Pilots who film indoors and in parks want a tiny FPV quadcopter. It must be light enough to fly near people and small enough to pass through a chair's legs, and still carry a full digital camera. It is flown through goggles and crashes daily, so a pilot must be able to repair it at a bench with one small screwdriver. It is sold without its cell. Pilots own two sizes of cell and use both.

It will be built by a small precision-parts shop. The shop stocks no carbon-fibre sheet and no flexible filament, and has no coil winder.

| Target or limit | Value |
|---|---|
| Yearly volume | 3,000 |
| Span over the spinning propellers | at most 105 x 105 mm |
| Mass without cell | at most 42 g |
| Supply | one lithium cell, 3.8 V nominal |
| Heaviest cell | 750 mAh, 18 g |
| Hover on that cell | at least 3 minutes |
| Full thrust with that cell | at least twice the weight |
| Camera tilt, set by hand | at least from 12 to 22 degrees up |
| Knock upward at one rotor | 10 N |
| Flown into a wall, on one corner of the frame | 25 N |
| Landing with the cell in place | 30 g |
| Cell and light filter | changed without tools |
| Motor and camera | changed with one screwdriver, no soldering |
| Works cost without the video set | at most 70 euros |

It must accept these bought items:

| Item | Interface |
|---|---|
| Propellers | 40 mm, three blades, push fit on a 1.5 mm shaft |
| Video board | 30 mm square, 3 mm holes on a 25.5 mm square |
| Camera | body 12.4 x 13.4 mm, lens 16.4 mm across |
| 450 mAh cells | section 10.3 x 6.3 to 11.5 x 7.3 mm |
| 750 mAh cells | section 14 x 7.5 to 18.3 x 8 mm |

---

## What the loads come to

With the heavy cell the craft may weigh 42 + 18 = 60 g, so each rotor must hold 15 g in a hover and reach 30 g at full throttle. In a 30 g landing the cell pushes on its holder with 0.018 x 9.81 x 30 = 5.3 N. The 10 N knock is over thirty times a rotor's full thrust of 0.3 N, so crashes size the frame, not flight.

## Fitting 40 mm propellers round a 30 mm board

A blade's tip runs at a radius of 20.4 mm. The blades sweep from 6.2 to 11.6 mm above the frame, and the video board lies at 7.8 mm, in the same layer. Board and discs must therefore clear each other in plan.

| Choice | Alternative | Why it loses |
|---|---|---|
| Boards turned 45 degrees, motors on a 54 mm square | Boards square to the craft | The board's corners reach 20.7 mm from the middle, but the discs come in to 17.8 mm. The motors would need a 62 mm square and the span would be 103 mm, with longer arms |
| Flat metal plate, 2 mm | Moulded nylon frame | For the same knock it needs 3.3 mm with no margin, and its arms are about six times as limp |
| One cradle, with a soft liner for small cells | A cradle for each cell size | Going from one size to the other would take four screws, and cells must change without tools. Cells run from 10.3 to 18.3 mm wide; no small spring wall follows 8 mm, so the liner fills the gap |
| Own motors round a bought stator | Complete bought motors | Four of them would be a large share of 70 euros |

With the boards turned, 38.2 - 20.4 - 15 = 2.8 mm stays between disc and board. The span is 54 + 40.8 = 94.8 mm. The board's holes now fall on the craft's axes, 18 mm from the middle, and four long screws there carry the whole stack.

## A plate for the knock

Each arm is a pair of struts, which keeps metal out of the propeller's wash. A strut is about 2 mm wide at its root. If one strut took the whole knock, its stress would be 10 N x 25 mm / (2 x 2² / 6 mm³) = 188 MPa. Aluminium 7075-T6 yields near 500 MPa. Carbon laminate would be lighter, but the shop has none.

The plate is also the nut for the stack and cradle screws: 2 mm of M1.4 thread is more than six turns. Its windows let the motor and USB sockets hang down from the flight board. Soft bumpers push onto a tongue at each arm's tip.

## Four direct drives

A stator wound for 23,500 rpm/V gives 60 / (2π x 23,500) = 0.41 mN m per ampere.

| State | Current | Torque | Lift per rotor |
|---|---|---|---|
| Hover with the 18 g cell | 2.4 A | 1.0 mN m | 14 g |
| Lasting limit | 3 A | 1.2 mN m | not needed |
| Full throttle | 5 A | 2.0 mN m | 31 g |

No gearing is needed. Diagonal rotors turn alike and neighbours turn opposite ways, so their torques cancel in a hover.

The rotor is an aluminium cap, a steel ring and twelve magnets that run 0.15 mm outside the stator. At 89,000 rpm unloaded the ring's rim moves at 58 m/s, and its own mass gives 7,850 x 58² = 26 MPa of hoop stress. Behind the magnets' corners 0.52 mm of steel is left to carry their flux.

Two 1.5 x 4 x 1.2 mm bearings sit in the motor base. The shaft slides through them, rests on the upper one and is held by an E-clip under the lower one. When a propeller is pressed on with about 30 N, the shaft stands on an anvil that reaches through the plate, so the balls carry none of it.

## Holding a cell without a strap

The sleeve is 8 mm high at its corners, but its floor bows up 2.3 mm and leaves 5.7 mm in the middle. The 750 mAh cells, 7.5 to 8 mm high, bend the floor by 1.8 to 2.3 mm. The cell lies 3 mm under the plate, clear of screw heads and motor leads.

A 450 mAh cell lies in a liner, a soft channel that is supplied loose and pushed into the sleeve by hand, up to its lip. The liner's 0.6 mm floor brings these cells to 6.9 to 7.9 mm, which bends the sleeve's floor by 1.2 to 2.2 mm. Without it the thinnest would bend the floor by only 0.6 mm and could slide sideways by over 6 mm.

## A soft head with a tilting camera

One TPU moulding covers the video board and holds the camera and both antennas. A nylon collar is slit on top, and an M1.4 x 4 screw across the slit draws it tight on the camera, so a bare new camera fits; a glued one would have to come with its holder. The screw's lugs reach 9.9 mm above the tilt axis, and pass under the top of the canopy's mouth at 10.1 mm. Tightened lightly, to 10 N, the collar grips both sides and holds 2 x 0.3 x 10 = 6 N by friction; in a 30 g landing camera and filter pull with 0.0049 x 9.81 x 30 = 1.4 N. Two side screws draw the soft walls onto the collar's bosses, and that friction holds the tilt. Stops on the collar meet the hood's back wall at 10 and 25 degrees.

The filter frame hooks under the lens's lip and latches over it. Two keys keep it square.

## Making 3,000 a year

Each craft has seven TPU pieces, 21,000 a year, which pays for moulds.

| Piece | Material | Process and what it asks |
|---|---|---|
| Plate | aluminium 7075-T6 | milled from 2 mm sheet; rounded window corners |
| Canopy, bumpers, cradle, cell liner | TPU | injection moulded; 1 degree of draft on the tall walls, half a degree in the cells' bores; the liner's outside, 9 mm tall, has none yet and needs it |
| Camera holder, filter frame | PA6 | injection moulded; the filter's catches form through slots, without slides; the holder's clamp hole is drilled, counterbored and tapped from the side |
| Motor base | aluminium 6061-T6 | feet milled; bearing and stator seats turned in one chucking |
| Bell cap | aluminium 7075-T6 | windows milled; shaft bore and spigot turned in one chucking |
| Flux ring | steel 11SMnPb30 | turned from tube, grooves broached |
| Shaft | stainless steel 420 | turned, hardened, ground |
| Flight board | FR4 | etched and reflowed |

The canopy's slanting antenna holes are drilled in a jig, which saves a slanting slide in the mould. Stators, bearings, magnets, propellers, grommets, plugs, fuses, screws and the video set are bought.

## Wires in the wash

Three 0.6 mm leads run along a strut from each motor, are taped to it, and drop through the plate's end window to a plug. The battery leads pass through a lug on the cradle, so a tug stops there and not at the solder. The camera's lead has a loop for tilting and for plugging in.

## Building and mending it

1. Build the four motors, screw them to the plate from below and push on the bumpers.
2. Drive the four stack screws up through the plate, 2 mm short of home, as posts.
3. Drop the motor plugs through the end windows, slide on the flight board with its grommets, plug in the motors and tape their leads.
4. Slide on the video board and plug in its harness.
5. Clamp the camera in its collar, fit it and the antenna into the canopy, plug them in, press this head down on the grommets and run the posts home into its feet.
6. Screw on the cradle, press on the propellers and clip on the filter.

Every screw is M1.4 with the same cross recess. A motor comes off with three screws, one plug and a strip of tape. Its plug passes the plate's window only when the flight board is lifted, so the cradle comes off first and the stack screws are backed out of the head. A camera is unplugged with the head lifted in the same way; with the filter off and the two side screws out, it is drawn forward in its collar and freed by the clamp screw.

## Check against the brief

| Target | Verdict |
|---|---|
| 3,000 a year | not shown: the processes suit it, but 12,000 motors with 144,000 glued magnets are a lot for a small shop; its hours have to be worked out |
| Span 105 mm | met: 94.8 mm |
| Mass 42 g | to be weighed: 36.1 g with a carbon plate, about 39 g with this metal one; the wide cradle, fuse and clamp screw add 0.4 + 0.3 + 0.1 = 0.8 g, which makes 39.8 g, and the liner makes it 40.2 g with a small cell; 1.8 g is left for the guards |
| 3.8 V, one cell | met: the motors run straight from the cell, and a step-up module makes 5 V for the video board |
| 18 g cell | fits the cradle; its grip is to be tested |
| 3 minutes' hover | not shown: at 42 + 18 = 60 g each rotor lifts 15 g and draws 2.4 x 15 / 14 = 2.6 A; 4 x 2.6 A and 5 x 1.3 / (3.8 x 0.9) = 1.9 A for electronics make at most 12.3 A; 80% of 750 mAh then lasts at least 2.9 minutes, just short of 3. At part throttle the bridges take less from the cell than the motors carry; how much less has to be worked out, then tested |
| Thrust twice the weight | to be tested: 4 x 31 / (42 + 18) = 2.07 with the whole 42 g used up, but for two seconds only; then the processor holds each motor to 3 A, about 1.2 times the weight. Whether two seconds are enough must be asked of the buyer |
| Tilt 12 to 22 degrees | met: 10 to 25 |
| 10 N at one rotor | to be tested: about 188 MPa if one strut took it all, against a yield near 500 MPa; the plate's inner webs and the motor joint are not worked out |
| 25 N on a corner | to be tested: 25 / (2.8 x 2) = 4.5 MPa in the bumper if the tongue's end took it all |
| 30 g landing | to be tested; how far the cradle's roof sags under the wide sleeve is not worked out, nor is the squeeze on the cell: the craft lands on the sleeve, and its own 42 g press with 0.042 x 9.81 x 30 = 12.4 N. Both are needed before release |
| Cell and filter without tools | no tool is needed between the two cell sizes: the cradle stays on, and the liner goes in by hand. Its grip is to be tested: small cells bend the floor by 1.2 to 2.2 mm with it, wide ones by 1.8 to 2.3 mm. Within one size, and for the filter, to be tested: the latch should open at about 4 N |
| Motor and camera with one screwdriver | met: the motor has three screws and a plug, and the collar's clamp screw takes a bare camera. A new propeller needs the anvil too, which is not in the model and must be supplied with the craft; without it the motor must be unscrewed and stood on its shaft, which reaches 1.3 mm below the foot, if its leads allow that. Whether the collar's 6 N hold the camera in a crash, and spare the camera's body, is to be tested |
| Bought items fit | met for propellers (1.5 mm shaft), video board (3 mm grommet necks on a 25.5 mm square) and camera (collar 12.44 x 13.44 mm, filter bore 16.5 mm); the grip on the smallest and largest cells to be tested |
| 70 euros | not costed, which must be done before release; own motors, moulded soft pieces and the drilled antenna holes serve it |

These trade-offs remain:

- The propellers reach 9.7 mm beyond the bumpers, so blades often strike first. Near people they can cut, so the need to fly near people is missed until each disc has a guard, within the span limit and the 1.8 g left. A nylon hoop 1.2 mm thick and 2 mm high would weigh 0.3 g a rotor. But 1 N on its free end, 27 mm from a post, would bend it by 1 x 27³ / (3 x 2,000 x 2 x 1.2³ / 12) = 11 mm, and the span leaves less than 4 mm between hoop and blades. A stiffer guard, and a lighter plate if it needs more mass, have to be worked out; thrust, hover and the 25 N on a corner are to be tested with them.
- In a hover the motor plugs carry about twice their catalogue current. They hang just above the cell, so their heat must be measured at the lasting 3 A, and a stronger plug chosen if plug or cell passes its rated temperature; whether one fits the plate's end window is to be checked.
- The bell must be held while a propeller is pulled off, or the E-clip and the lower bearing take the 30 N.
- A bent aluminium arm stays bent.
- The ring's steel works near saturation.
- The camera must be tilted by its lens, because the filter frame's top bar is thin.
- The cell has no fuse; the processor limits the draw, but not in a shorted lead, which can start a fire. A 20 A fuse therefore sits in the plus lead, against the plug; the craft draws 21.5 A for two seconds at most, and then 13.5 A. How fast it opens on a short with the weaker cell is to be tested. The cell's own lead, ahead of the plug, has none, and a short there can still start a fire. This is open: the buyer must be asked whether only cells with a fuse of their own may be used.

The model that follows does not yet have the guards, the anvil or the draft on the liner's outside. These, the plugs' heat and the sums, tests and questions still open above hold up its release.

design.py (build123d, millimetres) builds the pieces and their assembly, and ends with product, the parts list, where each made piece names the folder of its shop programs. Its other words: bodies: what moves as one, the first standing still; joins: how the copies of a body hold; joints: a tree, each at 0 in the pose drawn; holds_by: the pair that keeps a setting, or hand, or load; flexible: thin and springy; stops: copies that meet at the end of a range; cables: drawn only; order: each copy with the way it comes from, and how far; show: about six seconds of the product at work; beside: lies by the product; in_place: wound, tied or threaded where it sits; carries: the load of its use; yearly: how many are made in a year; spec: the ratings, loads, sizes and flows of such a product; turn: leaves its place by turning; drives: what moves each axis; tools: tool points with their payload; balances: it walks, flies, swims or balances. Part 1 of 2:

FILE: design.py
"""Single-cell FPV quadcopter with 40 mm propellers and a digital camera. The nose points to -y; it is sold without its cell."""
import functools
from math import cos, radians, sin, sqrt, tan

from build123d import *


DRAFT = 1  # degrees, on moulded walls
M14, M14_PITCH, M14_CLEAR, M14_PILOT = 1.4, 0.3, 1.5, 1.1  # every screw is M1.4
HEAD_D, WAFER_HEAD_D, HEAD_H, LOW_HEAD_H = 2.5, 3, 0.8, 0.5
STACK_SCREW, MOTOR_SCREW, CAMERA_SCREW, CRADLE_SCREW, CLAMP_SCREW = 15, 3, 3, 3, 4

# Layout
MOTOR_XY = 27  # the four rotors stand on a 54 mm square
PATTERN = 25.5  # whoop board pattern, turned 45 degrees
POST = PATTERN / sqrt(2)
POSTS = [(0, -POST), (POST, 0), (0, POST), (-POST, 0)]
# name: side in x, side in y, hand (1 turns anticlockwise from above), angle of the first blade, angle of the bell
ROTORS = {"front left": (1, -1, 1, -90, 5), "rear left": (1, 1, -1, 90, 81), "rear right": (-1, 1, 1, 90, 0), "front right": (-1, -1, -1, -90, 73)}

# Battery cradle. Floor and walls of its sleeve bow inward and spring the cell against the roof
# bore's width and height at its corners, floor, the floor's bow, the sleeve's middle along y
SLEEVE = (18.4, 8, 1.3, 2.3, 0)  # 750 mAh stick cells, 14 x 7.5 to 18.3 x 8
LINER_W, LINER_H, LINER_FLOOR, LINER_BORE, LINER_LIP = 18, 6.8, 0.6, 11.6, 1  # 450 mAh stick cells, 10.3 x 6.3 to 11.5 x 7.3
SLEEVE_L, SIDE_BOW, SLEEVE_CORNER, SLEEVE_LEAD, SLEEVE_LEAD_L = 8, 0.85, 0.4, 30, 5
CRADLE_WALL, CRADLE_ROOF, SPINE_W = 1, 3, 1.2  # the roof keeps the cell clear of screw heads and motor leads
CRADLE_XY, CRADLE_EAR_D, LEAD_LUG_W, LEAD_SLIT, TRAY_W = 8.5, 4.4, 3.3, 0.9, 13.4
CRADLE_HOLES = [(sx * CRADLE_XY, sy * CRADLE_XY) for sx in (1, -1) for sy in (1, -1)]
PAD_D, PAD_RAMP, HEAD_WELL_D, HEAD_WELL = 4, 32, 2.7, 0.6  # the ramp guides the cell's end over a pad
CRADLE_H = CRADLE_ROOF + SLEEVE[1] + SLEEVE[2]
SPARE_AT = (-19, 44)

# Plate: one quarter is given, and mirrored twice
PLATE_T, LOBE_R, PAD_LOBE_R, RELIEF_D = 2, 3.2, 2.4, 3.5
MOTOR_PCD = 6.6  # three M1.4 on a 6.6 mm circle, the 1002 motor's standard mount
ARM_EDGE = [(0, 0), (0, 17.6), (6.6, 17.6), (12, 20.1), (24.5, 27.4), (27.4, 23), (15.6, 6.2), (18.6, 2.6), (18.6, 0)]
ARM_WINDOWS = [[(13.8, 7.7), (17.5, 13), (14, 18.6), (8.1, 15.5), (8.1, 13.2)], [(19.1, 15.3), (23.3, 21.2), (21.4, 23), (16.2, 19.9)]]
SIDE_WINDOW = [(8.2, 0), (8.2, 5.4), (12, 8), (15, 4.2), (15, 0)]
END_WINDOW = [(0, 8.2), (4.6, 8.2), (6.3, 9.8), (6.3, 15.6), (0, 15.6)]
CENTRE_HOLE = 10
WINDOW_R, BLEND_R = 0.9, 1.6
HORN_END, HORN_W = 5.5, 5.2  # along the arm from the motor's axis
TONGUE_END, TONGUE_W, TONGUE_R, TONGUE_BULB = 9.6, 2.4, 0.8, 2.8  # its bulb keeps the bumper on
DECK = CRADLE_H + PLATE_T  # height of the plate's top face

# Bumper
BUMPER_END, BUMPER_W, BUMPER_TIP_W, BUMPER_SKIN, BUMPER_GRIP = 10.7, 7, 3.5, 0.7, 0.2

# Motor 1002, heights from the plate's top face
BEARING_D, BEARING_W, BALL_CIRCLE, BALL_D, BEARING_GRIP = 4, 1.2, 2.75, 0.64, 0.01  # 681X, 1.5 x 4 x 1.2
FOOT_T, FOOT_LOBE_R, FOOT_HUB_D, FOOT_BLEND = 1.2, 1.4, 6.2, 1
TUBE_D, TUBE_H, TUBE_BORE, SEAT_D, LEAD_IN = 4.8, 3.2, 3.2, 5.6, 0.1
LOWER_BEARING_Z = 0.05
STATOR_D, STATOR_H, STATOR_Z, TEETH, GLUE = 10, 2, 1.75, 9, 0.03
YOKE_D, TOOTH_W, SHOE_T, SLOT_W = 5.7, 0.8, 0.4, 0.7
COIL_FROM, COIL_TO, COIL_T = 2.95, 4.45, 0.3  # the coils stay 0.45 over the tips of the motor screws
MAGNETS, MAGNET_W, MAGNET_H, MAGNET_T, MAGNET_PLAY, AIR_GAP = 12, 2.1, 2.6, 0.4, 0.05, 0.15
BELL_D, RING_BORE, SPIGOT_D, SPIGOT_H = 12.4, 11, 11.6, 0.4  # 0.5 of steel stays behind the magnets' grooves, to carry their flux
CAP_Z, CAP_H, BOSS_D, BOSS_L, BOSS_BORE = 4.25, 1.1, 3.2, 2, 2  # the boss is reamed H7
CROWN = [(BELL_D / 2, 0.6), (5.5, 0.85), (2.2, CAP_H)]  # radius and height of the cap's top
SPOKE_W, BELL_WINDOW_R, BELL_WINDOW_CORNER, BELL_RIM_H = 0.9, 5.4, 0.55, 0.35
BELL_WINDOWS = [(0, 23.5, 0.85), (45, 21.5, 0.7)]  # wide and narrow: angle, half the angle between its spokes, nose radius
RING_H = MAGNET_H + SPIGOT_H
SHAFT_D, SHAFT_GRIP, SHAFT_TOP, SHAFT_END, SHAFT_CHAMFER = 1.5, 0.02, 9.7, -1.3, 0.15  # its seat in the boss is ground to s6
SHAFT_FLANGE_D, SHAFT_FLANGE_T = 2.6, 0.2
JOURNAL_PLAY = 0.01  # the journal slides through the bearings, whose bores are 1.492 to 1.500
JOURNAL_D = SHAFT_D - JOURNAL_PLAY
E_CLIP_D, E_CLIP_T, GROOVE_D, GROOVE_W, END_FLOAT = 3, 0.3, 1.2, 0.5, 0.08  # E-clip JIS B 2805, size 1.2; its groove is 0.1 wider than the standard's
GROOVE_Z = LOWER_BEARING_Z - END_FLOAT - E_CLIP_T

# Propeller, 40 mm, three blades, for a 1.5 mm shaft
HUB_D, HUB_H, HUB_CHAMFER, BLADES, CAMBER, BLADE_EDGE = 3.8, 5, 0.15, 3, 0.05, 0.15
PROP_FIT, PROP_GUIDE = 0.01, 1.1  # the bore is this much wide over its guide and this much tight above: on and off with 30 N
# radius, leading edge (ahead, high), trailing edge (ahead, high), thickness
BLADE = [(1, 1.2, 4.4, -1.2, 0.6, 0.7), (2.4, 2.4, 5.1, -2.2, 0.9, 0.65), (4.4, 3.4, 5.7, -2.8, 1, 0.55), (7.4, 3.9, 6, -3.1, 1.1, 0.5),
         (11.4, 3.6, 6, -3.1, 1.5, 0.45), (15.8, 2.8, 5.4, -2.5, 2, 0.35), (20.3, 1.9, 4.2, -2.1, 2.6, 0.3)]
PROP_Z = CAP_Z + CAP_H + SHAFT_FLANGE_T

# Stack
GROMMET_D, GROMMET_NECK, GROMMET_LOW, GROMMET_HIGH, BOARD_T = 4.2, 3, 2.6, 1.8, 0.8
GROMMET_H = GROMMET_LOW + BOARD_T + GROMMET_HIGH  # as fitted
GROMMET_SQUEEZE, GROMMET_LEAD = 0.15, 0.3  # each end is this much longer when free; lead-in of the bore
FLIGHT_Z = DECK + GROMMET_LOW
VIDEO_Z = FLIGHT_Z + GROMMET_H
CANOPY_Z = DECK + 2 * GROMMET_H

# Flight board
EAR_R, EAR_HALF, EAR_SHOULDER, EAR_ROOT = 2.7, 4.5, 16, 10.2
# Molex PicoBlade 53047-0310, upright under the board; it hangs into the plate's end window and is plugged from below
SOCKET_X, SOCKET_Y, SOCKET_PITCH, SOCKET_PINS = 2.9, 12.2, 1.25, 0.45  # the pins stand outboard of the body's middle
MOTOR_SOCKET, MOTOR_MATED = (3.2, 5.5, 4.2), 5.2
SOCKET_WALL, SOCKET_FLOOR, SOCKET_KEY, PLUG_GRIP = 0.45, 1.2, 1.2, 0.03
USB_SOCKET_AT, USB_SOCKET = (-12.2, -0.7), (2.9, 6, 4.25)  # JST BM04B-SRSS-TB; it hangs in the side window, 1.3 from the metal
FEED_AT, FEED_SOCKET, FEED_PITCH = (-11.9, -1.25), (6.6, 4.3, 1.4), 1.2  # JST BM04B-ACHSS, for the video harness
BATTERY_PADS = [(-11, 6), (-13.3, 4.3)]  # plus, minus
REGULATOR_AT, REGULATOR = (0, 12.6), (4.8, 4.8, 1.6)  # 5 V step-up module, soldered by its castellations
RECEIVER_SOCKET = (13.3, -2.2)
COAX_BASE, COAX_BASE_T, COAX_PLUG_D, COAX_POST_D, COAX_MATED, COAX_TAIL = 2.6, 0.4, 2, 1.5, 2, 2.4  # U.FL

# Video unit, DJI O4; the board's own x runs toward the rear left motor
VIDEO_W, VIDEO_CORNER, VIDEO_SLOT = 30, 1.2, 1.3
SHIELD_W, SHIELD_H, SHIELD_CORNER = 23, 1.5, 2.5
USB_W, USB_H, USB_L, USB_Y, USB_SUNK = 8.9, 3.2, 6.5, -5.6, 0.4  # USB-C receptacle
BUTTON_X, COAX_SOCKET = -7.6, (-13.2, 2.4)
CAMERA_SOCKET, CAMERA_PLUG, CAMERA_SOCKET_H = (-3.5, -7), (3, 6.5, 2.8), 1.5  # in a window of the upper can
HARNESS_SOCKET, HARNESS_W, HARNESS_L, HARNESS_H = (0, 12.9), 8, 3.6, 2.6
HARNESS_WAYS, HARNESS_PITCH = 6, 1  # from +x: supply, ground, the unit's receive and transmit, ground, S.Bus

# Camera, along its optical axis from the tilt screws
TILT, PIVOT_Y, PIVOT_H = 17, 1.6, 12  # the pivot's height is over the canopy's feet
TILT_RANGE = (-7, 8)  # 10 to 25 degrees up
CAMERA_W, CAMERA_H, CAMERA_BACK, CAMERA_CORNER = 12.4, 13.4, -4, 1.5
LENS_R, LENS_NECK_R, LENS_FRONT, LENS_LIP, GLASS_R = 8.2, 7.7, 12.4, 0.6, 5.8
HOLDER_WALL, HOLDER_L, HOLDER_BOSS, HOLDER_PLAY, STOP_W, STOP_GAP = 1.4, 5, 4.2, 0.04, 9.4, 2.6
INSERT_D, INSERT_L, INSERT_GRIP = 2.3, 2.5, 0.1  # M1.4 heat-set insert
CLAMP_Y, CLAMP_TOP, CLAMP_LUG, CLAMP_SLIT = 8.6, 9.9, 3.4, 0.8  # the holder is slit on top, and the clamp screw lies across the slit

# Filter
FILTER_BACK_T, FILTER_H, FILTER_GLASS_T, FILTER_APERTURE = 0.7, 1.6, 0.5, 13.6
FILTER_EDGE = [(4.3, 6.6), (5.6, 8.9), (7.7, 7.5), (9.3, 5.4)]
FILTER_WINDOW = [(3.9, 5.6), (5.7, 7.9), (8.5, 5.2)]
FILTER_EDGE_TOP, FILTER_WINDOW_TOP = 7.1, 6.3
CLIP_R, CLIP_W, CLIP_L, BARB_W, BARB, CLIP_PLAY, GLASS_PLAY, APERTURE_BEVEL = 9.2, 8, 1.4, 4.4, 0.35, 0.05, 0.1, 0.45
BARB_RAMP, LATCH_PRELOAD = 15, 0.15  # the latch's ramp is sprung onto the lens's lip, and draws the frame home
LATCH_TAPER, LATCH_ROOT, LATCH_BARB_W, HEEL_R, HEEL_W = 0.55, 5.6, 2, 7.6, 2.6  # the arm thins from 1.3 to 0.7, and lets go with 4 N on the tab
LATCH_LIFT, LIFT_STOP = 0.8, (-3.2, 9.9)  # a beak over the arm's tip limits its lift
KEY_W, KEY_R = 1.6, 7.8  # two keys in notches of the lens's lip
TAB_W, TAB_R, TAB_H = 5, 9.8, 3.7

# Canopy, heights from its feet
FOOT_D, FOOT_LEAD, FLANGE_Z, FLANGE_TOP, FLANGE_R = 3.8, 0.3, 1.4, 2.8, 1.95
TIP_WELL_D, TIP_WELL = 2, 0.3  # round the tips of the stack screws
HOOD_HALF, HOOD_WALL, HOOD_BACK, HOOD_TOP, HOOD_FRONT, HOOD_R = 10.1, 1.1, 10.4, 12.2, 9.6, 5.2
RIM_HALF, RIM_TOP, RIM_R, RIM_RISE, RIM_EDGE = 10.5, 12.7, 6, 0.9, 0.9
RIM_FROM, RIM_CREST, RIM_TO = 7, 9.4, 10.8
STEP_HALF, STEP_TOP, STEP_DEPTH = 9.3, 11.4, 0.25  # a shallow step in the rim's face
MOUTH_HALF, MOUTH_TOP, MOUTH_BOTTOM, MOUTH_R, MOUTH_FLARE = 8.7, 10.1, -10.8, 5, 0.4
BROW_RELIEF = 9.7  # radius that the filter's latch sweeps under the brow at full tilt
SKIRT = [(2.2, 14.4, -15, 12.6, 6), (3.4, 11.9, -12.4, 11, 5.4), (5, 10.6, -10.4, 10.1, 5.2), (8.6, 9.6, -8, 9.8, 5)]  # height, half width, front, back, radius
SIDE_VENT, VENT_H = [(11.7, -5.4), (14.3, -4.6), (14.8, -0.4), (14, 3), (11.7, 3.2)], 8
NOSE_PAD, BACK_PAD = [(0, -19.8), (5.8, -12.4), (-5.8, -12.4)], [(16.4, -0.4), (16.4, 16.4), (-16.4, 16.4), (-16.4, -0.4)]
PAD_H, PAD_SLOPE, PAD_CORNER = 0.9, 0.7, 1.4
SILL, SILL_TOP, SILL_EDGE = [(0, -13.8), (8, -11.6), (8, -8), (-8, -8), (-8, -11.6)], 4.4, 0.8
# sections over the roof: height, width, front, back, radius
FIN, FIN_EDGE = [(-3, 10, -9, 6, 4), (-0.8, 8.8, -6.8, 5.1, 2.9), (0.5, 6.4, -4.5, 4.3, 1.7), (2, 5, -2.3, 3.3, 1.1), (3.9, 4.6, -0.6, 2, 1)], 0.7
RIB_PITCH, RIB_W, RIB_H, RIB_FROM, RIB_CREST, RIB_TO, RIB_EDGE = 4.3, 2.8, 0.7, 2.4, 7.8, 8.5, 0.4
HEAD_SEAT_D, HEAD_SEAT = 2.8, 0.3
AERIAL_LEAN, AERIAL_Y, AERIAL_H = 30, 16.8, 17.2  # the mouth of the antenna's socket
AERIAL_D, AERIAL_L, FERRULE_D, FERRULE_OUT, FERRULE_IN = 2.2, 19.3, 3.3, 2.4, 7
AERIAL_SOCKET_D, AERIAL_SOCKET_L, FERRULE_BORE, COAX_HOLE, COAX_HOLE_L = 5.3, 15, 3, 2.7, 18  # the U.FL plug, 2.56 across corners, passes
WIRE_TUBE_D, WIRE_TUBE_BORE, WIRE_TUBE_AT, WIRE_TUBE_L = 2.8, 1.2, 3.4, 5

# Leads
WIRE_D, WRAP_AT, WRAP_ANGLE, WRAP_L, WRAP_W, WRAP_T = 0.6, (10.8, 18.15), 27, 5.8, 2.7, 0.2
BATTERY_LEAD_D, BATTERY_LOOP, BATTERY_PLUG_AT = 1.3, 5.6, (-24, 5.9)  # long enough to reach round the cell's tail
BATTERY_PLUG, BATTERY_PINS = (6.4, 8, 3.2), 2.8  # A30
FUSE = (3.1, 10.1, 3.1)  # in the plus lead, against the plug

LOW, HIGH = (Align.CENTER, Align.CENTER, Align.MIN), (Align.CENTER, Align.CENTER, Align.MAX)
CAMERA_PLANE = Plane((0, PIVOT_Y, PIVOT_H), x_dir=(1, 0, 0), z_dir=(0, -cos(radians(TILT)), sin(radians(TILT))))
AERIAL_PLANE = Plane((0, AERIAL_Y, AERIAL_H), x_dir=(1, 0, 0), z_dir=(0, sin(radians(AERIAL_LEAN)), cos(radians(AERIAL_LEAN))))


def polar(radius, angle):
    return radius * cos(radians(angle)), radius * sin(radians(angle))


def rounded(points, radius):
    """A polygon with all its corners rounded."""
    with BuildSketch() as shape:
        with BuildLine():
            Polyline(*points, close=True)
        make_face()
        if radius:
            fillet(shape.vertices(), radius)
    face = shape.face()
    return face if face.normal_at().Z > 0 else -face


def turned(profile):
    """A solid of revolution about z, from points (radius, z)."""
    with BuildPart() as solid:
        with BuildSketch(Plane.XZ):
            add(rounded(profile, 0))
        revolve(axis=Axis.Z)
    return solid.part


def ring(outer, bore, height):
    with BuildPart() as solid:
        Cylinder(outer / 2, height, align=LOW)
        Cylinder(bore / 2, height, align=LOW, mode=Mode.SUBTRACT)
    return solid.part


def corners(shape):
    """The vertices at which an outline has a kink."""
    def kinked(vertex):
        ways = [edge.tangent_at(end) for edge in shape.edges() for end in (0, 1) if (edge.position_at(end) - Vector(vertex)).length < 1e-4]
        return len(ways) == 2 and abs(ways[0].dot(ways[1])) < 0.9995
    return shape.vertices().filter_by(kinked)


def arm_place(sx, sy, z=0):
    """On a motor's axis, with x pointing out along its arm."""
    return Location((sx * MOTOR_XY, sy * MOTOR_XY, z), (0, 0, sy * (90 - 45 * sx)))


MOTOR_HOLES = [polar(MOTOR_PCD / 2, angle) for angle in (0, 120, 240)]
ARMS = [arm_place(sx, sy) for sx, sy, *_ in ROTORS.values()]
PLATE_HOLES = [tuple((arm * Pos(hole)).position)[:2] for arm in ARMS for hole in MOTOR_HOLES]
PLATE_THREADS = POSTS + CRADLE_HOLES


def plate_outline():
    with BuildSketch() as pad:
        with Locations(MOTOR_HOLES):
            Circle(PAD_LOBE_R)
        Circle(MOTOR_PCD / 2 + 1)
        add(rounded([(0, -MOTOR_PCD / 2 - 0.6), (HORN_END, -HORN_W / 2), (HORN_END, HORN_W / 2), (0, MOTOR_PCD / 2 + 0.6)], 0))
        Rectangle(TONGUE_END - TONGUE_BULB / 2, TONGUE_W, align=(Align.MIN, Align.CENTER))
        with Locations((TONGUE_END - TONGUE_BULB / 2, 0)):
            Circle(TONGUE_BULB / 2)
    with BuildSketch() as outline:
        for sx, sy, *_ in ROTORS.values():
            add(rounded([(sx * x, sy * y) for x, y in ARM_EDGE], 0))
        with Locations(ARMS):
            add(pad.sketch)
        with Locations(POSTS):
            Circle(LOBE_R)
        reach = MOTOR_XY * sqrt(2)
        fillet(corners(outline).filter_by(lambda v: Vector(v).length < 24), BLEND_R)
        fillet(corners(outline).filter_by(lambda v: Vector(v).length < reach + HORN_END - 1), WINDOW_R)
        fillet(corners(outline).filter_by(lambda v: abs(abs(v.X) - abs(v.Y)) < TONGUE_W), TONGUE_R)
        fillet(corners(outline), 0.4)
    return outline.sketch


def make_plate():
    with BuildPart() as plate:
        extrude(plate_outline(), amount=PLATE_T)
        with BuildSketch():
            for sx, sy, *_ in ROTORS.values():
                for window in ARM_WINDOWS:
                    add(rounded([(sx * x, sy * y) for x, y in window], WINDOW_R))
            for side in (1, -1):
                add(rounded([(side * x, y) for x, y in SIDE_WINDOW[1:-1]] + [(side * x, -y) for x, y in SIDE_WINDOW[-2:0:-1]], BLEND_R))
                add(rounded([(x, side * y) for x, y in END_WINDOW[1:-1]] + [(-x, side * y) for x, y in END_WINDOW[-2:0:-1]], WINDOW_R))
            Circle(CENTRE_HOLE / 2)
            with Locations(ARMS):
                Circle(RELIEF_D / 2)
            with Locations(PLATE_HOLES):
                Circle(M14_CLEAR / 2)
            with Locations(PLATE_THREADS):
                Circle(M14 / 2)
        extrude(amount=PLATE_T, mode=Mode.SUBTRACT)
    return plate.part


def make_bumper():
    """Its mouth lies at the origin and it points along x."""
    length, height = BUMPER_END - HORN_END, PLATE_T + 2 * BUMPER_SKIN
    with BuildPart() as bumper:
        with BuildSketch() as plan:
            add(rounded([(0, -BUMPER_W / 2), (length, -BUMPER_TIP_W / 2), (length, BUMPER_TIP_W / 2), (0, BUMPER_W / 2)], 0))
            fillet(plan.vertices().group_by(Axis.X)[-1], 1.4)
            fillet(plan.vertices().group_by(Axis.X)[0], 0.6)
        extrude(amount=height / 2, both=True)
        fillet(bumper.edges().group_by(Axis.Z)[0] + bumper.edges().group_by(Axis.Z)[-1], 0.4)
        with BuildSketch(Plane.YZ):
            Rectangle(TONGUE_W - BUMPER_GRIP, PLATE_T)
        extrude(amount=TONGUE_END - HORN_END + 0.1, mode=Mode.SUBTRACT)
        mouth = bumper.faces().sort_by(Axis.X)[0].inner_wires()[0].edges().filter_by(Axis.Z)
        chamfer(mouth, 0.6)
    return bumper.part


def sleeve_bore(width, height, bow):
    """The section that grips the cell; y = 0 is the roof's underside."""
    half = width / 2
    with BuildSketch() as bore:
        with BuildLine():
            Line((-half, 0), (half, 0))
            for side in (1, -1):
                ThreePointArc((side * half, 0), (side * (half - SIDE_BOW), -height / 2), (side * half, -height))
            ThreePointArc((-half, -height), (0, bow - height), (half, -height))
        make_face()
        fillet(bore.vertices(), SLEEVE_CORNER)
    face = bore.face()
    return face if face.normal_at().Z > 0 else -face


def cradle(width, height, floor, bow, middle):
    """Hangs below z = 0, the plate's underside: a ribbed roof on four screws of its own, and under it the sleeve, which the cell enters from behind.
    Two pads cap the stack screws' heads, and a lug grips the battery lead."""
    depth = CRADLE_ROOF + height + floor
    lean = 2 * depth * tan(radians(DRAFT))
    mouth = Plane((0, middle + SLEEVE_L / 2, -CRADLE_ROOF), x_dir=(1, 0, 0), z_dir=(0, -1, 0))
    with BuildSketch() as tray:
        Rectangle(TRAY_W, 2 * CRADLE_XY)
    with BuildSketch() as sleeve:
        with Locations((0, middle)):
            Rectangle(width + 2 * CRADLE_WALL + lean, SLEEVE_L)
    with BuildPart() as part:
        with BuildSketch():
            Rectangle(SPINE_W, 2 * POST)
            with GridLocations(0, 2 * POST, 1, 2):
                Circle(PAD_D / 2)
        extrude(amount=-CRADLE_ROOF)
        for end in (1, -1):
            split(bisect_by=Plane((0, end * (POST + PAD_D / 2), -CRADLE_WALL), z_dir=(0, -end * sin(radians(PAD_RAMP)), cos(radians(PAD_RAMP)))))
        extrude(sleeve.sketch, amount=-depth, taper=DRAFT)
        fillet(part.edges().group_by(Axis.Z)[0].filter_by(Axis.Y), CRADLE_WALL + SLEEVE_CORNER)
        extrude(tray.sketch, amount=-CRADLE_ROOF)
        with BuildSketch():
            for x, y in CRADLE_HOLES:
                SlotCenterPoint((0.8 * x, 0.8 * y), (x, y), CRADLE_EAR_D)
            for start, end in zip([(-CRADLE_XY, CRADLE_XY), *BATTERY_PADS], BATTERY_PADS):
                SlotCenterPoint((Vector(start) + Vector(end)) / 2, end, LEAD_LUG_W)
            with Locations(BATTERY_PADS):
                Circle(BATTERY_LEAD_D / 2, mode=Mode.SUBTRACT)
                Rectangle(LEAD_LUG_W, LEAD_SLIT, rotation=135, align=(Align.MIN, Align.CENTER), mode=Mode.SUBTRACT)
        extrude(amount=-CRADLE_WALL)
        with BuildSketch():
            offset(tray.sketch + sleeve.sketch, -CRADLE_WALL, kind=Kind.INTERSECTION)
            Rectangle(SPINE_W, 2 * POST, mode=Mode.SUBTRACT)
        extrude(amount=CRADLE_WALL - CRADLE_ROOF, mode=Mode.SUBTRACT)
        with GridLocations(0, 2 * POST, 1, 2):
            Cylinder(HEAD_WELL_D / 2, HEAD_WELL, align=HIGH, mode=Mode.SUBTRACT)
        with Locations(CRADLE_HOLES):
            Cylinder(M14_CLEAR / 2, CRADLE_WALL, align=HIGH, mode=Mode.SUBTRACT)
        extrude(mouth * sleeve_bore(width, height, bow), amount=SLEEVE_L, taper=DRAFT / 2, mode=Mode.SUBTRACT)
        with BuildSketch(mouth):  # lead-in
            RectangleRounded(width, height, SLEEVE_CORNER, align=(Align.CENTER, Align.MAX))
        extrude(amount=SLEEVE_LEAD_L, taper=SLEEVE_LEAD, mode=Mode.SUBTRACT)
    return part.part


def make_cradle():
    return cradle(*SLEEVE)


def make_cell_liner():
    """A channel that fits a 450 mAh cell to the sleeve. It is drawn standing on its lip, which stops it at the sleeve's rear."""
    side = (LINER_W - LINER_BORE) / 2
    with BuildPart() as liner:
        Box(LINER_W, LINER_H, LINER_LIP + SLEEVE_L, align=LOW)
        fillet(liner.edges().filter_by(Axis.Z), SLEEVE_CORNER)
        Box(LINER_W + 2 * LINER_LIP, LINER_H, LINER_LIP, align=LOW)
        with BuildSketch():
            with Locations((0, LINER_FLOOR)):
                Rectangle(LINER_BORE, LINER_H)
            with GridLocations(LINER_W - side, 0, 2, 1):  # cores keep the sides soft
                Rectangle(side - 2 * CRADLE_WALL, LINER_H - 2 * CRADLE_WALL)
        extrude(amount=LINER_LIP + SLEEVE_L, taper=DRAFT / 2, mode=Mode.SUBTRACT)
    return liner.part


def foot_outline():
    with BuildSketch() as foot:
        Circle(FOOT_HUB_D / 2)
        with Locations(MOTOR_HOLES):
            Circle(FOOT_LOBE_R)
        fillet(corners(foot), FOOT_BLEND)
    return foot.sketch


def make_motor_base():
    seat = (BEARING_D - BEARING_GRIP) / 2
    lower, upper = LOWER_BEARING_Z + BEARING_W, TUBE_H - BEARING_W
    with BuildPart() as base:
        extrude(foot_outline(), amount=FOOT_T)
        add(turned([(0, FOOT_T), (SEAT_D / 2, FOOT_T), (SEAT_D / 2, STATOR_Z), (TUBE_D / 2, STATOR_Z), (TUBE_D / 2, TUBE_H - LEAD_IN), (TUBE_D / 2 - LEAD_IN, TUBE_H), (0, TUBE_H)]))
        add(turned([(0, 0), (seat + LEAD_IN, 0), (seat, LEAD_IN), (seat, lower), (TUBE_BORE / 2, lower), (TUBE_BORE / 2, upper), (seat, upper),
                    (seat, TUBE_H - LEAD_IN), (seat + LEAD_IN, TUBE_H), (0, TUBE_H)]), mode=Mode.SUBTRACT)
        with Locations(MOTOR_HOLES):
            Cylinder(M14 / 2, FOOT_T, align=LOW, mode=Mode.SUBTRACT)
    return base.part


def make_bearing_outer():
    with BuildPart() as outer:
        add(ring(BEARING_D, BALL_CIRCLE + 0.36, BEARING_W))
        chamfer(outer.edges().filter_by(GeomType.CIRCLE).group_by(SortBy.RADIUS)[-1], 0.15)
        with Locations((0, 0, BEARING_W / 2)):
            Torus(BALL_CIRCLE / 2, BALL_D / 2 + 0.005, mode=Mode.SUBTRACT)  # raceway
    return outer.part


def make_bearing_inner():
    """The inner ring; its balls and their cage are one torus"""
    with BuildPart() as inner:
        add(ring(BALL_CIRCLE - 0.36, SHAFT_D, BEARING_W))
        with Locations((0, 0, BEARING_W / 2)):
            Torus(BALL_CIRCLE / 2, BALL_D / 2)
    return inner.part


def make_stator_core():
    with BuildPart() as core:
        with BuildSketch():
            Circle(STATOR_D / 2)
            Circle(STATOR_D / 2 - SHOE_T, mode=Mode.SUBTRACT)
            with PolarLocations(STATOR_D / 2, TEETH, 180 / TEETH):
                Rectangle(3 * SHOE_T, SLOT_W, mode=Mode.SUBTRACT)
            with PolarLocations(0, TEETH):
                Rectangle(STATOR_D / 2 - SHOE_T / 2, TOOTH_W, align=(Align.MIN, Align.CENTER))
            Circle(YOKE_D / 2)
            Circle((TUBE_D + GLUE) / 2, mode=Mode.SUBTRACT)
        extrude(amount=STATOR_H)
        chamfer(core.faces().sort_by(Axis.Z)[0].inner_wires()[0].edges(), 0.15)
    return core.part


def make_stator_winding():
    """Nine coils and the jumpers that join them over the yoke, drawn solid"""
    with BuildPart() as winding:
        with BuildSketch(Plane.YZ.offset(COIL_FROM)):
            with Locations((0, STATOR_H / 2)):
                RectangleRounded(TOOTH_W + 3.4 * COIL_T, STATOR_H + 2 * COIL_T, 0.45)
                Rectangle(TOOTH_W, STATOR_H, mode=Mode.SUBTRACT)
        coil = extrude(amount=COIL_TO - COIL_FROM, mode=Mode.PRIVATE)
        with PolarLocations(0, TEETH):
            add(coil)
        with Locations((0, 0, STATOR_H)):
            add(ring(2 * COIL_FROM + 0.2, YOKE_D - 0.2, COIL_T - 0.1))
    return winding.part


def bell_window(half, nose, reach):
    """The opening between two spokes, about the x axis, out to a radius."""
    apex = Vector(SPOKE_W / 2 / sin(radians(half)), 0)
    with BuildSketch() as window:
        add(rounded([apex, apex + polar(BELL_D, -half), apex + polar(BELL_D, half)], 0))
        Circle(reach, mode=Mode.INTERSECT)
        fillet(corners(window).group_by(Axis.X)[-1], BELL_WINDOW_CORNER)
        fillet(window.vertices().sort_by(Axis.X)[0], nose)
    return window.sketch


def make_bell_cap():
    """The web's underside lies on z = 0. The boss holds the shaft, the spigot centres the flux ring, and the spokes stand over its rim."""
    spigot, bore, low = (SPIGOT_D - GLUE) / 2, BOSS_BORE / 2, CAP_H - BOSS_L
    with BuildPart() as cap:
        add(turned([(bore, low), (BOSS_D / 2, low), (BOSS_D / 2, 0), (spigot, 0), (spigot, SPIGOT_H), (BELL_D / 2, SPIGOT_H), *CROWN,
                    (bore + LEAD_IN, CAP_H), (bore, CAP_H - LEAD_IN)]))
        for angle, half, nose in BELL_WINDOWS:
            for reach, floor in ((BELL_WINDOW_R, 0), (BELL_D / 2 + BELL_WINDOW_CORNER + LEAD_IN, BELL_RIM_H)):
                window = bell_window(half, nose, reach)
                with BuildSketch(Plane.XY.offset(floor)):
                    with PolarLocations(0, 4, angle):
                        add(window)
                extrude(amount=CAP_H, mode=Mode.SUBTRACT)
    return cap.part


def magnet_grooves():
    """The section of the broach that cuts a groove for each magnet."""
    floor, half = STATOR_D / 2 + AIR_GAP + MAGNET_T + GLUE, (MAGNET_W + MAGNET_PLAY) / 2
    groove = [(STATOR_D / 2, -half), (floor, -half), (floor, half), (STATOR_D / 2, half)]
    return [tuple(Vector(point).rotate(Axis.Z, k * 360 / MAGNETS))[:2] for k in range(MAGNETS) for point in groove]


def make_flux_ring():
    """The ribs between its grooves space the magnets, which are pushed up against the cap."""
    bore, seat = RING_BORE / 2, SPIGOT_D / 2
    with BuildPart() as flux:
        add(turned([(bore, 0), (BELL_D / 2, 0), (BELL_D / 2, RING_H), (seat + LEAD_IN, RING_H), (seat, RING_H - LEAD_IN), (seat, MAGNET_H), (bore, MAGNET_H)]))
        extrude(rounded(magnet_grooves(), 0), amount=MAGNET_H, mode=Mode.SUBTRACT)
    return flux.part


def make_magnet():
    """Stands off the motor's axis, and hangs below z = 0."""
    with BuildPart() as magnet:
        with Locations((STATOR_D / 2 + AIR_GAP, 0, 0)):
            Box(MAGNET_T, MAGNET_W, MAGNET_H, align=(Align.MIN, Align.CENTER, Align.MAX))
    return magnet.part


def make_shaft():
    """It is pressed into the cap up to its flange, on which the propeller seats. Its shoulder lies on the upper bearing, and its groove takes the E-clip."""
    pin, journal, seat, groove, flange = SHAFT_D / 2, JOURNAL_D / 2, (BOSS_BORE + SHAFT_GRIP) / 2, GROOVE_D / 2, SHAFT_FLANGE_D / 2
    under = PROP_Z - SHAFT_FLANGE_T
    return turned([(0, SHAFT_END), (journal - SHAFT_CHAMFER, SHAFT_END), (journal, SHAFT_END + SHAFT_CHAMFER),
                   (journal, GROOVE_Z), (groove, GROOVE_Z), (groove, GROOVE_Z + GROOVE_W), (journal, GROOVE_Z + GROOVE_W),
                   (journal, TUBE_H), (seat - LEAD_IN / 2, TUBE_H), (seat, TUBE_H + SHAFT_CHAMFER), (seat, under), (flange, under), (flange, PROP_Z),
                   (pin, PROP_Z), (pin, SHAFT_TOP - SHAFT_CHAMFER), (pin - SHAFT_CHAMFER, SHAFT_TOP), (0, SHAFT_TOP)])


def make_shaft_clip():
    """Its mouth opens toward -x."""
    with BuildPart() as clip:
        with BuildSketch():
            Circle(E_CLIP_D / 2)
            Circle(GROOVE_D / 2, mode=Mode.SUBTRACT)
            Rectangle(E_CLIP_D, GROOVE_D - 0.1, align=(Align.MAX, Align.CENTER), mode=Mode.SUBTRACT)
            with PolarLocations(GROOVE_D / 2, 2, -55, 220):
                Circle(GROOVE_D / 3, mode=Mode.SUBTRACT)
        extrude(amount=E_CLIP_T)
    return clip.part


def blade_line(row, hand, lift=0.0):
    """Leading edge, crest and trailing edge of a section's mean line, with the crest moved out by lift."""
    radius, lead_y, lead_z, trail_y, trail_z, _ = row
    lead, trail = Vector(radius, hand * lead_y, lead_z), Vector(radius, hand * trail_y, trail_z)
    up = Vector(0, -hand * (lead_z - trail_z), lead_y - trail_y)
    return lead, (lead + trail) / 2 + up * CAMBER + up.normalized() * lift, trail


def blade_section(row, hand):
    land = Vector(0, 0, BLADE_EDGE / 2)
    lead, top, trail = blade_line(row, hand, row[-1] / 2)
    bottom = blade_line(row, hand, -row[-1] / 2)[1]
    return Face(Wire([Edge.make_spline([lead + land, top, trail + land]), Edge.make_line(trail + land, trail - land),
                      Edge.make_spline([trail - land, bottom, lead - land]), Edge.make_line(lead - land, lead + land)]))


def propeller(hand):
    guide, grip = (SHAFT_D + PROP_FIT) / 2, (SHAFT_D - PROP_FIT) / 2
    with BuildPart() as prop:
        blade = loft([blade_section(row, hand) for row in BLADE], mode=Mode.PRIVATE)
        Cylinder(HUB_D / 2, HUB_H, align=LOW)
        with PolarLocations(0, BLADES):
            add(blade)
        add(turned([(0, 0), (guide + HUB_CHAMFER, 0), (guide, HUB_CHAMFER), (guide, PROP_GUIDE), (grip, PROP_GUIDE + LEAD_IN),
                    (grip, HUB_H - HUB_CHAMFER), (grip + HUB_CHAMFER, HUB_H), (0, HUB_H)]), mode=Mode.SUBTRACT)
    return prop.part


def make_propeller_ccw():
    return propeller(1)


def make_propeller_cw():
    return propeller(-1)


def make_grommet():
    outer, neck, bore, top = GROMMET_D / 2, GROMMET_NECK / 2, M14 / 2 + 0.02, GROMMET_LOW + BOARD_T
    low, high = -GROMMET_SQUEEZE, GROMMET_H + GROMMET_SQUEEZE
    with BuildPart() as grommet:
        add(turned([(bore, low + GROMMET_LEAD), (bore + GROMMET_LEAD, low), (outer, low), (outer, GROMMET_LOW), (neck, GROMMET_LOW),
                    (neck, top), (outer, top), (outer, high), (bore, high)]))
        rims = grommet.edges().filter_by(GeomType.CIRCLE).group_by(SortBy.RADIUS)[-1].sort_by(Axis.Z)
        fillet([rims[0], rims[-1]], 0.45)
    return grommet.part


def flight_outline():
    """A cross. The notch between its rear and right ears is filled, for the battery lead and its shunt"""
    ear = [(EAR_ROOT, -EAR_HALF), (EAR_SHOULDER, -EAR_HALF), (POST + 1.7, -2.1), (POST + 1.7, 2.1), (EAR_SHOULDER, EAR_HALF), (EAR_ROOT, EAR_HALF)]
    cross = [Vector(point).rotate(Axis.Z, angle) for angle in (0, 90, 180, 270) for point in ear]
    with BuildSketch() as outline:
        add(rounded([point for point in cross if not (point.X < 0 < point.Y and point.length < EAR_SHOULDER)], 0))
        fillet(outline.vertices().filter_by(lambda v: Vector(v).length < POST), 1.5)
        with Locations(POSTS):
            Circle(EAR_R)
    return outline.sketch


def make_flight_board():
    with BuildPart() as board:
        extrude(flight_outline(), amount=BOARD_T)
        with Locations(POSTS):
            Cylinder(GROMMET_NECK / 2, BOARD_T, align=LOW, mode=Mode.SUBTRACT)
    return board.part


def make_regulator():
    """A small board with its coil and its converter chip."""
    length, width, height = REGULATOR
    with BuildPart() as module:
        Box(length, width, 0.6, align=LOW)
        with Locations((-length / 4, -width / 4 + 0.2, 0), (length / 4, -width / 4 + 0.2, 0)):
            Box(2, 2, height, align=LOW)
    return module.part


def upright_socket(length, width, height):
    """Hangs below z = 0 with its mouth down and its keyway toward +x."""
    with BuildPart() as socket:
        Box(length, width, height, align=HIGH)
        with Locations((0, 0, -SOCKET_FLOOR)):
            Box(length - 2 * SOCKET_WALL, width - 2 * SOCKET_WALL, height, align=HIGH, mode=Mode.SUBTRACT)
        with Locations((length / 2, 0, -height)):
            Box(length, SOCKET_KEY, height / 2, align=LOW, mode=Mode.SUBTRACT)
    return socket.part


def make_motor_socket():
    return upright_socket(*MOTOR_SOCKET)


def make_usb_socket():
    return upright_socket(*USB_SOCKET)


def make_motor_plug():
    length, width, height = MOTOR_SOCKET
    with BuildPart() as plug:
        with Locations((0, 0, -MOTOR_MATED)):
            Box(length - 2 * SOCKET_WALL, width - 2 * SOCKET_WALL + PLUG_GRIP, MOTOR_MATED - SOCKET_FLOOR, align=LOW)
            Box(length / 2, SOCKET_KEY - 0.1, MOTOR_MATED - height / 2 - 0.1, align=(Align.MIN, Align.CENTER, Align.MIN))  # key
    return plug.part


def make_feed_socket():
    """Open on top, where its plug is pressed in, and toward +y, where the wires leave."""
    width, length, height = FEED_SOCKET
    with BuildPart() as socket:
        Box(width, length, height, align=LOW)
        with Locations((0, 0, SOCKET_WALL)):
            Box(4 * FEED_PITCH + SOCKET_WALL, length - 2 * SOCKET_WALL, height, align=LOW, mode=Mode.SUBTRACT)
            Box(4 * FEED_PITCH - SOCKET_WALL, length, height, align=(Align.CENTER, Align.MIN, Align.MIN), mode=Mode.SUBTRACT)
    return socket.part


def make_feed_plug():
    _, length, height = FEED_SOCKET
    with BuildPart() as plug:
        with Locations((0, 0, SOCKET_WALL)):
            Box(4 * FEED_PITCH + SOCKET_WALL + PLUG_GRIP, length - 2 * SOCKET_WALL, height - SOCKET_WALL, align=LOW)
    return plug.part


def make_video_board():
    with BuildPart() as board:
        with BuildSketch():
            RectangleRounded(VIDEO_W, VIDEO_W, VIDEO_CORNER)
            with GridLocations(PATTERN, PATTERN, 2, 2):
                Circle(GROMMET_NECK / 2, mode=Mode.SUBTRACT)
            with PolarLocations(POST + 2, 4, 45):
                Rectangle(4, VIDEO_SLOT, mode=Mode.SUBTRACT)
        extrude(amount=BOARD_T)
        with BuildSketch(Plane.XY.offset(-SHIELD_H)) as can:  # a shield can on each face
            Rectangle(SHIELD_W, SHIELD_W - 1.5)
            chamfer(can.vertices(), SHIELD_CORNER)
        extrude(amount=BOARD_T + 2 * SHIELD_H)
        with Locations((-VIDEO_W / 2, USB_Y, BOARD_T - USB_SUNK)):
            Box(USB_L, USB_W, USB_H, align=(Align.MIN, Align.CENTER, Align.MIN), mode=Mode.SUBTRACT)
        with Locations((*CAMERA_SOCKET, BOARD_T)):
            Box(CAMERA_PLUG[0] + 0.6, CAMERA_PLUG[1] + 0.6, SHIELD_H, align=LOW, mode=Mode.SUBTRACT)
    return board.part


def make_video_port():
    """The USB-C receptacle."""
    with BuildPart() as port:
        with BuildSketch(Plane.YZ.offset(-VIDEO_W / 2)):
            with Locations((USB_Y, BOARD_T - USB_SUNK + USB_H / 2)):
                SlotOverall(USB_W, USB_H)
        extrude(amount=USB_L)
        with BuildSketch(Plane.YZ.offset(-VIDEO_W / 2)):
            with Locations((USB_Y, BOARD_T - USB_SUNK + USB_H / 2)):
                SlotOverall(USB_W - 0.6, USB_H - 0.6)
                Rectangle(6.7, 0.7, mode=Mode.SUBTRACT)
        extrude(amount=USB_L - 0.5, mode=Mode.SUBTRACT)
    return port.part


def make_bind_button():
    """The switch's body, with the two lamps and their resistors beside it."""
    with BuildPart() as button:
        with Locations((BUTTON_X, -VIDEO_W / 2 + 1.9, BOARD_T)):
            Box(4, 2.2, 1.6, align=LOW)
            with Locations((0, -1.3, 0.25)):
                Box(1.7, 0.8, 1.1, align=LOW)  # plunger
            with Locations((4.9, 0, 0)):
                Box(6.2, 1.2, 0.1, align=LOW)
            with Locations((3.5, 0, 0), (4.8, 0, 0)):
                Box(1, 2, 0.8, align=LOW)
            with Locations((6.8, 0, 0)):
                with GridLocations(1.1, 1.3, 2, 2):
                    Box(0.5, 1, 0.4, align=LOW)
    return button.part


def make_coax_socket():
    with BuildPart() as socket:
        Box(COAX_BASE, COAX_BASE, COAX_BASE_T, align=LOW)
        Cylinder(COAX_POST_D / 2, COAX_MATED - SOCKET_FLOOR + COAX_BASE_T, align=LOW)
    return socket.part


def make_coax_plug():
    """Its lead leaves toward +y."""
    with BuildPart() as plug:
        with Locations((0, 0, COAX_MATED)):
            Cylinder(COAX_PLUG_D / 2, COAX_MATED - COAX_BASE_T, align=HIGH)
            Box(1.2, COAX_TAIL, 1.2, align=(Align.CENTER, Align.MIN, Align.MAX))
        Cylinder((COAX_POST_D - PLUG_GRIP) / 2, COAX_MATED - SOCKET_FLOOR + COAX_BASE_T, align=LOW, mode=Mode.SUBTRACT)
    return plug.part


def make_camera_socket():
    length, width, _ = CAMERA_PLUG
    with BuildPart() as socket:
        Box(length, width, CAMERA_SOCKET_H, align=LOW)
        with Locations((0, 0, SOCKET_WALL)):
            Box(length - 2 * SOCKET_WALL, width - 2 * SOCKET_WALL, CAMERA_SOCKET_H, align=LOW, mode=Mode.SUBTRACT)
    return socket.part


def make_camera_plug():
    """It is pressed down into its socket; the lead leaves toward +x."""
    length, width, height = CAMERA_PLUG
    with BuildPart() as plug:
        with Locations((0, 0, CAMERA_SOCKET_H)):
            Box(length, width, height - CAMERA_SOCKET_H, align=LOW)
            chamfer(plug.edges().filter_by(Axis.Y).group_by(Axis.Z)[-1].sort_by(Axis.X)[0], 1.2)
            Box(length - 2 * SOCKET_WALL, width - 2 * SOCKET_WALL + PLUG_GRIP, CAMERA_SOCKET_H - SOCKET_WALL, align=HIGH)
    return plug.part


def make_harness_socket():
    """Hangs below z = 0 with its mouth toward +y."""
    with BuildPart() as socket:
        Box(HARNESS_W, HARNESS_L, HARNESS_H, align=HIGH)
        with Locations((0, SOCKET_WALL, -HARNESS_H / 2)):
            Box(HARNESS_W - 2 * SOCKET_WALL, HARNESS_L, HARNESS_H - 2 * SOCKET_WALL, mode=Mode.SUBTRACT)
    return socket.part


def make_harness_plug():
    with BuildPart() as plug:
        with Locations((0, SOCKET_WALL, -HARNESS_H / 2)):
            Box(HARNESS_W - 2 * SOCKET_WALL + PLUG_GRIP, HARNESS_L, HARNESS_H - 2 * SOCKET_WALL)
    return plug.part


def make_camera():
    neck = LENS_FRONT - LENS_LIP
    with BuildPart() as camera:
        with BuildSketch(Plane.XY.offset(CAMERA_BACK)):
            RectangleRounded(CAMERA_W, CAMERA_H, CAMERA_CORNER)
        extrude(amount=HOLDER_L / 2 - CAMERA_BACK)
        with BuildSketch(Plane.XY.offset(HOLDER_L / 2)):
            RectangleRounded(CAMERA_W + 1.2, CAMERA_H + 1.2, CAMERA_CORNER + 0.6)
        extrude(amount=1)
        add(turned([(0, 3), (5.2, 3), (5.2, 6), (LENS_NECK_R, 8), (LENS_NECK_R, neck), (LENS_R, neck), (LENS_R, LENS_FRONT - 0.2), (LENS_R - 0.2, LENS_FRONT),
                    (GLASS_R + 0.7, LENS_FRONT), (GLASS_R, neck), (GLASS_R, neck - 1.6), (0, neck - 1.6)]))
        with Locations((0, 0, neck)):  # notches for the filter's keys
            with PolarLocations(LENS_NECK_R, 2):
                Box(LENS_LIP, KEY_W + CLIP_PLAY, LENS_LIP, align=(Align.MIN, Align.CENTER, Align.MIN), mode=Mode.SUBTRACT)
    return camera.part


def make_lens():
    back = LENS_FRONT - LENS_LIP - 1.6
    with BuildPart() as lens:
        add(turned([(0, back), (GLASS_R, back), (GLASS_R, back + 1.5), (2.4, back + 1), (1.9, back + 0.4), (0, back + 0.4)]))
        with Locations((0, 0, back + 0.4)):
            Sphere(1.6, arc_size1=0, align=LOW)
    return lens.part


HOLDER_HALF = HOOD_HALF - HOOD_WALL


def stop_length(edge, tilt):
    """How far behind the pivot a stop at that height must end, to meet the hood's leaning back wall at that tilt."""
    angle, lean = radians(TILT + tilt), tan(radians(DRAFT))
    return (HOOD_BACK - HOOD_WALL - PIVOT_Y - edge * (sin(angle) + lean * cos(angle))) / (cos(angle) - lean * sin(angle))


def make_camera_holder():
    """A collar round the camera's body, with a boss toward each wall of the hood and stops toward its back"""
    outer, inner = CAMERA_H / 2 + HOLDER_WALL, (CAMERA_H + HOLDER_PLAY) / 2
    with BuildPart() as holder:
        with BuildSketch():
            RectangleRounded(CAMERA_W + 2 * HOLDER_WALL, 2 * outer, CAMERA_CORNER + HOLDER_WALL)
        extrude(amount=HOLDER_L / 2, both=True, taper=DRAFT)
        Cylinder(HOLDER_BOSS / 2, 2 * HOLDER_HALF, rotation=(0, 90, 0))
        Box(CLAMP_SCREW, CLAMP_TOP, CLAMP_LUG, align=(Align.CENTER, Align.MIN, Align.CENTER))  # lugs of the clamp screw
        with BuildSketch():
            RectangleRounded(CAMERA_W + HOLDER_PLAY, 2 * inner, CAMERA_CORNER)
        extrude(amount=HOLDER_L / 2, both=True, mode=Mode.SUBTRACT)
        chamfer(holder.faces().sort_by(Axis.Z)[-1].inner_wires()[0].edges(), 0.3)
        with BuildSketch(Plane.XY.offset(-HOLDER_L / 2)):
            with Locations((0, inner)):
                Rectangle(STOP_W, outer - inner - 0.05, align=(Align.CENTER, Align.MIN))
        extrude(amount=HOLDER_L / 2 - stop_length(outer - 0.1, TILT_RANGE[1]), taper=DRAFT / 2)
        with BuildSketch(Plane.XY.offset(-HOLDER_L / 2)):  # forked, to pass the antenna's lead
            with Locations([(side * (STOP_W + STOP_GAP) / 4, -inner) for side in (1, -1)]):
                Rectangle((STOP_W - STOP_GAP) / 2, outer - inner - 0.05, align=(Align.CENTER, Align.MAX))
        extrude(amount=HOLDER_L / 2 - stop_length(-inner - 0.05, TILT_RANGE[0]), taper=DRAFT / 2)
        Cylinder((INSERT_D - INSERT_GRIP) / 2, 2 * HOLDER_HALF, rotation=(0, 90, 0), mode=Mode.SUBTRACT)
        Box(CLAMP_SLIT, 2 * CLAMP_TOP, 30, align=(Align.CENTER, Align.MIN, Align.CENTER), mode=Mode.SUBTRACT)  # it parts the upper stop too
        with Locations(Plane((0, CLAMP_Y, 0), z_dir=(1, 0, 0))):
            Cylinder(M14 / 2, 2 * HOLDER_HALF, mode=Mode.SUBTRACT)
            Cylinder(M14_CLEAR / 2, CLAMP_SCREW, align=LOW, mode=Mode.SUBTRACT)
            with Locations((0, 0, CLAMP_SCREW / 2)):  # way in for the head
                Cylinder(HEAD_D / 2 + 0.1, HOLDER_HALF, align=LOW, mode=Mode.SUBTRACT)
    return holder.part

def make_insert():
    """Hangs below z = 0; its knurl is left off"""
    with BuildPart() as insert:
        Cylinder(INSERT_D / 2, INSERT_L, align=HIGH)
        chamfer(insert.edges().group_by(Axis.Z)[0], 0.15)
        Cylinder(M14 / 2, INSERT_L, align=HIGH, mode=Mode.SUBTRACT)
    return insert.part


def filter_outline(points, top, radius):
    """Four-fold outline: an arc over the lens at top and bottom, and straight flanks."""
    with BuildSketch() as outline:
        with BuildLine():
            for side in (1, -1):
                ThreePointArc((-points[0][0], side * points[0][1]), (0, side * top), (points[0][0], side * points[0][1]))
                Polyline(*[(side * x, y) for x, y in points], *[(side * x, -y) for x, y in points[::-1]])
        make_face()
        if radius:
            fillet(outline.vertices(), radius)
    face = outline.face()
    return face if face.normal_at().Z > 0 else -face


def clip_gaps():
    """A window in front of the lower hook, and the slot that frees the latch arm; the mould forms both catches through them."""
    bore = LENS_R + CLIP_PLAY
    with BuildSketch() as window:
        Circle(bore)
        Circle(FILTER_EDGE_TOP + 0.15, mode=Mode.SUBTRACT)
        Rectangle(BARB_W, 2 * LENS_R, align=(Align.CENTER, Align.MAX), mode=Mode.INTERSECT)
    with BuildSketch() as slot:
        Circle(bore)
        Rectangle(2 * LATCH_ROOT, 2 * TAB_R, align=(Align.CENTER, Align.MIN), mode=Mode.INTERSECT)
        add(filter_outline(FILTER_EDGE, FILTER_EDGE_TOP, 0), mode=Mode.SUBTRACT)
    return window.sketch + slot.sketch


def barb(left, width, low, preload):
    """A piece of a ring whose ramp bears behind the lens's lip."""
    bore, tip = LENS_R + CLIP_PLAY, LENS_R - BARB
    root, edge = ((radius - LENS_R + preload) * tan(radians(BARB_RAMP)) - LENS_LIP for radius in (bore, tip))
    with BuildPart() as catch:
        add(turned([(bore, root), (tip, edge), (tip, edge - 0.15), (bore, -CLIP_L)]))
        with Locations((left, low, 0)):
            Box(width, CLIP_R, CLIP_L, align=(Align.MIN, Align.MIN, Align.MAX), mode=Mode.INTERSECT)
    return catch.part


def make_filter_frame():
    """Its back face, z = 0, lies on the lens. It is hooked under the lens's lip and pressed home on its keys; a nail under the tab lifts the latch."""
    bore, horn = LENS_R + CLIP_PLAY, FILTER_EDGE[1]
    window = filter_outline(FILTER_WINDOW, FILTER_WINDOW_TOP, 1)
    with BuildPart() as frame:
        with BuildSketch(Plane.XY.offset(-LENS_LIP)):
            Circle(CLIP_R)
            Rectangle(2 * LATCH_ROOT, CLIP_R, align=(Align.CENTER, Align.MIN), mode=Mode.SUBTRACT)
            Circle(bore, mode=Mode.SUBTRACT)
            with PolarLocations(KEY_R, 2):
                Rectangle(LENS_LIP, KEY_W, align=(Align.MIN, Align.CENTER))
        extrude(amount=LENS_LIP + FILTER_BACK_T)
        Cylinder(bore, FILTER_BACK_T, align=LOW)
        extrude(filter_outline(FILTER_EDGE, FILTER_EDGE_TOP, 0), amount=FILTER_H)
        with BuildSketch(Plane.XY.offset(-CLIP_L)):  # hook
            Circle(CLIP_R)
            Circle(bore, mode=Mode.SUBTRACT)
            Rectangle(CLIP_W, 2 * CLIP_R, align=(Align.CENTER, Align.MAX), mode=Mode.INTERSECT)
        extrude(amount=CLIP_L + FILTER_H - 0.3)
        with BuildSketch(Plane.XY.offset(-CLIP_L)):  # latch arm
            with Locations((LATCH_TAPER, 0)):
                Circle(CLIP_R)
            Circle(bore, mode=Mode.SUBTRACT)
            with Locations((-CLIP_W / 2, 0)):
                Rectangle(CLIP_W / 2 + LATCH_ROOT, 2 * CLIP_R, align=Align.MIN, mode=Mode.INTERSECT)
        extrude(amount=CLIP_L + FILTER_BACK_T)
        with BuildSketch():  # lift stop
            add(rounded([(-horn[0], horn[1]), (-horn[0], LENS_R - BARB), (LIFT_STOP[0], LENS_R - BARB), LIFT_STOP], 0))
            with Locations((LATCH_TAPER, LATCH_LIFT)):
                Circle(CLIP_R, mode=Mode.SUBTRACT)
        extrude(amount=FILTER_BACK_T)
        with BuildSketch(Plane.XY.offset(FILTER_BACK_T)):
            Circle(TAB_R)
            Circle(bore, mode=Mode.SUBTRACT)
            Rectangle(TAB_W, 2 * TAB_R, align=(Align.CENTER, Align.MIN), mode=Mode.INTERSECT)
        extrude(amount=TAB_H - FILTER_BACK_T)
        extrude(clip_gaps(), amount=FILTER_H, both=True, mode=Mode.SUBTRACT)
        extrude(Pos(0, 0, FILTER_BACK_T) * window, amount=FILTER_H, mode=Mode.SUBTRACT)
        aperture = turned([(0, 0), (FILTER_APERTURE / 2, 0), (FILTER_APERTURE / 2, FILTER_BACK_T - APERTURE_BEVEL),
                           (FILTER_APERTURE / 2 + APERTURE_BEVEL, FILTER_BACK_T), (0, FILTER_BACK_T)])
        add(aperture & extrude(window, amount=FILTER_H, mode=Mode.PRIVATE), mode=Mode.SUBTRACT)
        with BuildSketch():  # the tab's heel bears on the lens when the tab is pushed
            Circle(bore + BARB)
            Circle(HEEL_R, mode=Mode.SUBTRACT)
            Rectangle(HEEL_W, TAB_R, align=(Align.CENTER, Align.MIN), mode=Mode.INTERSECT)
        extrude(amount=FILTER_H)
        add([barb(-BARB_W / 2, BARB_W, -CLIP_R, 0), barb(-CLIP_W / 2, LATCH_BARB_W, 0, LATCH_PRELOAD)])
    return frame.part


def make_filter_glass():
    with BuildPart() as glass:
        with BuildSketch():
            add(filter_outline(FILTER_WINDOW, FILTER_WINDOW_TOP, 1))
            offset(amount=-GLASS_PLAY)
        extrude(amount=FILTER_GLASS_T)
    return glass.part


def diamond(inset=0.0):
    """The flange's outline, drawn upward with draft: all of the canopy but its antenna socket lies inside it."""
    side = PATTERN + 2 * (FLANGE_R - inset)
    with BuildPart() as prism:
        with BuildSketch(Plane.XY.offset(FLANGE_Z - inset)):
            RectangleRounded(side, side, FLANGE_R, rotation=45)
        extrude(amount=35, taper=DRAFT)
    return prism.part
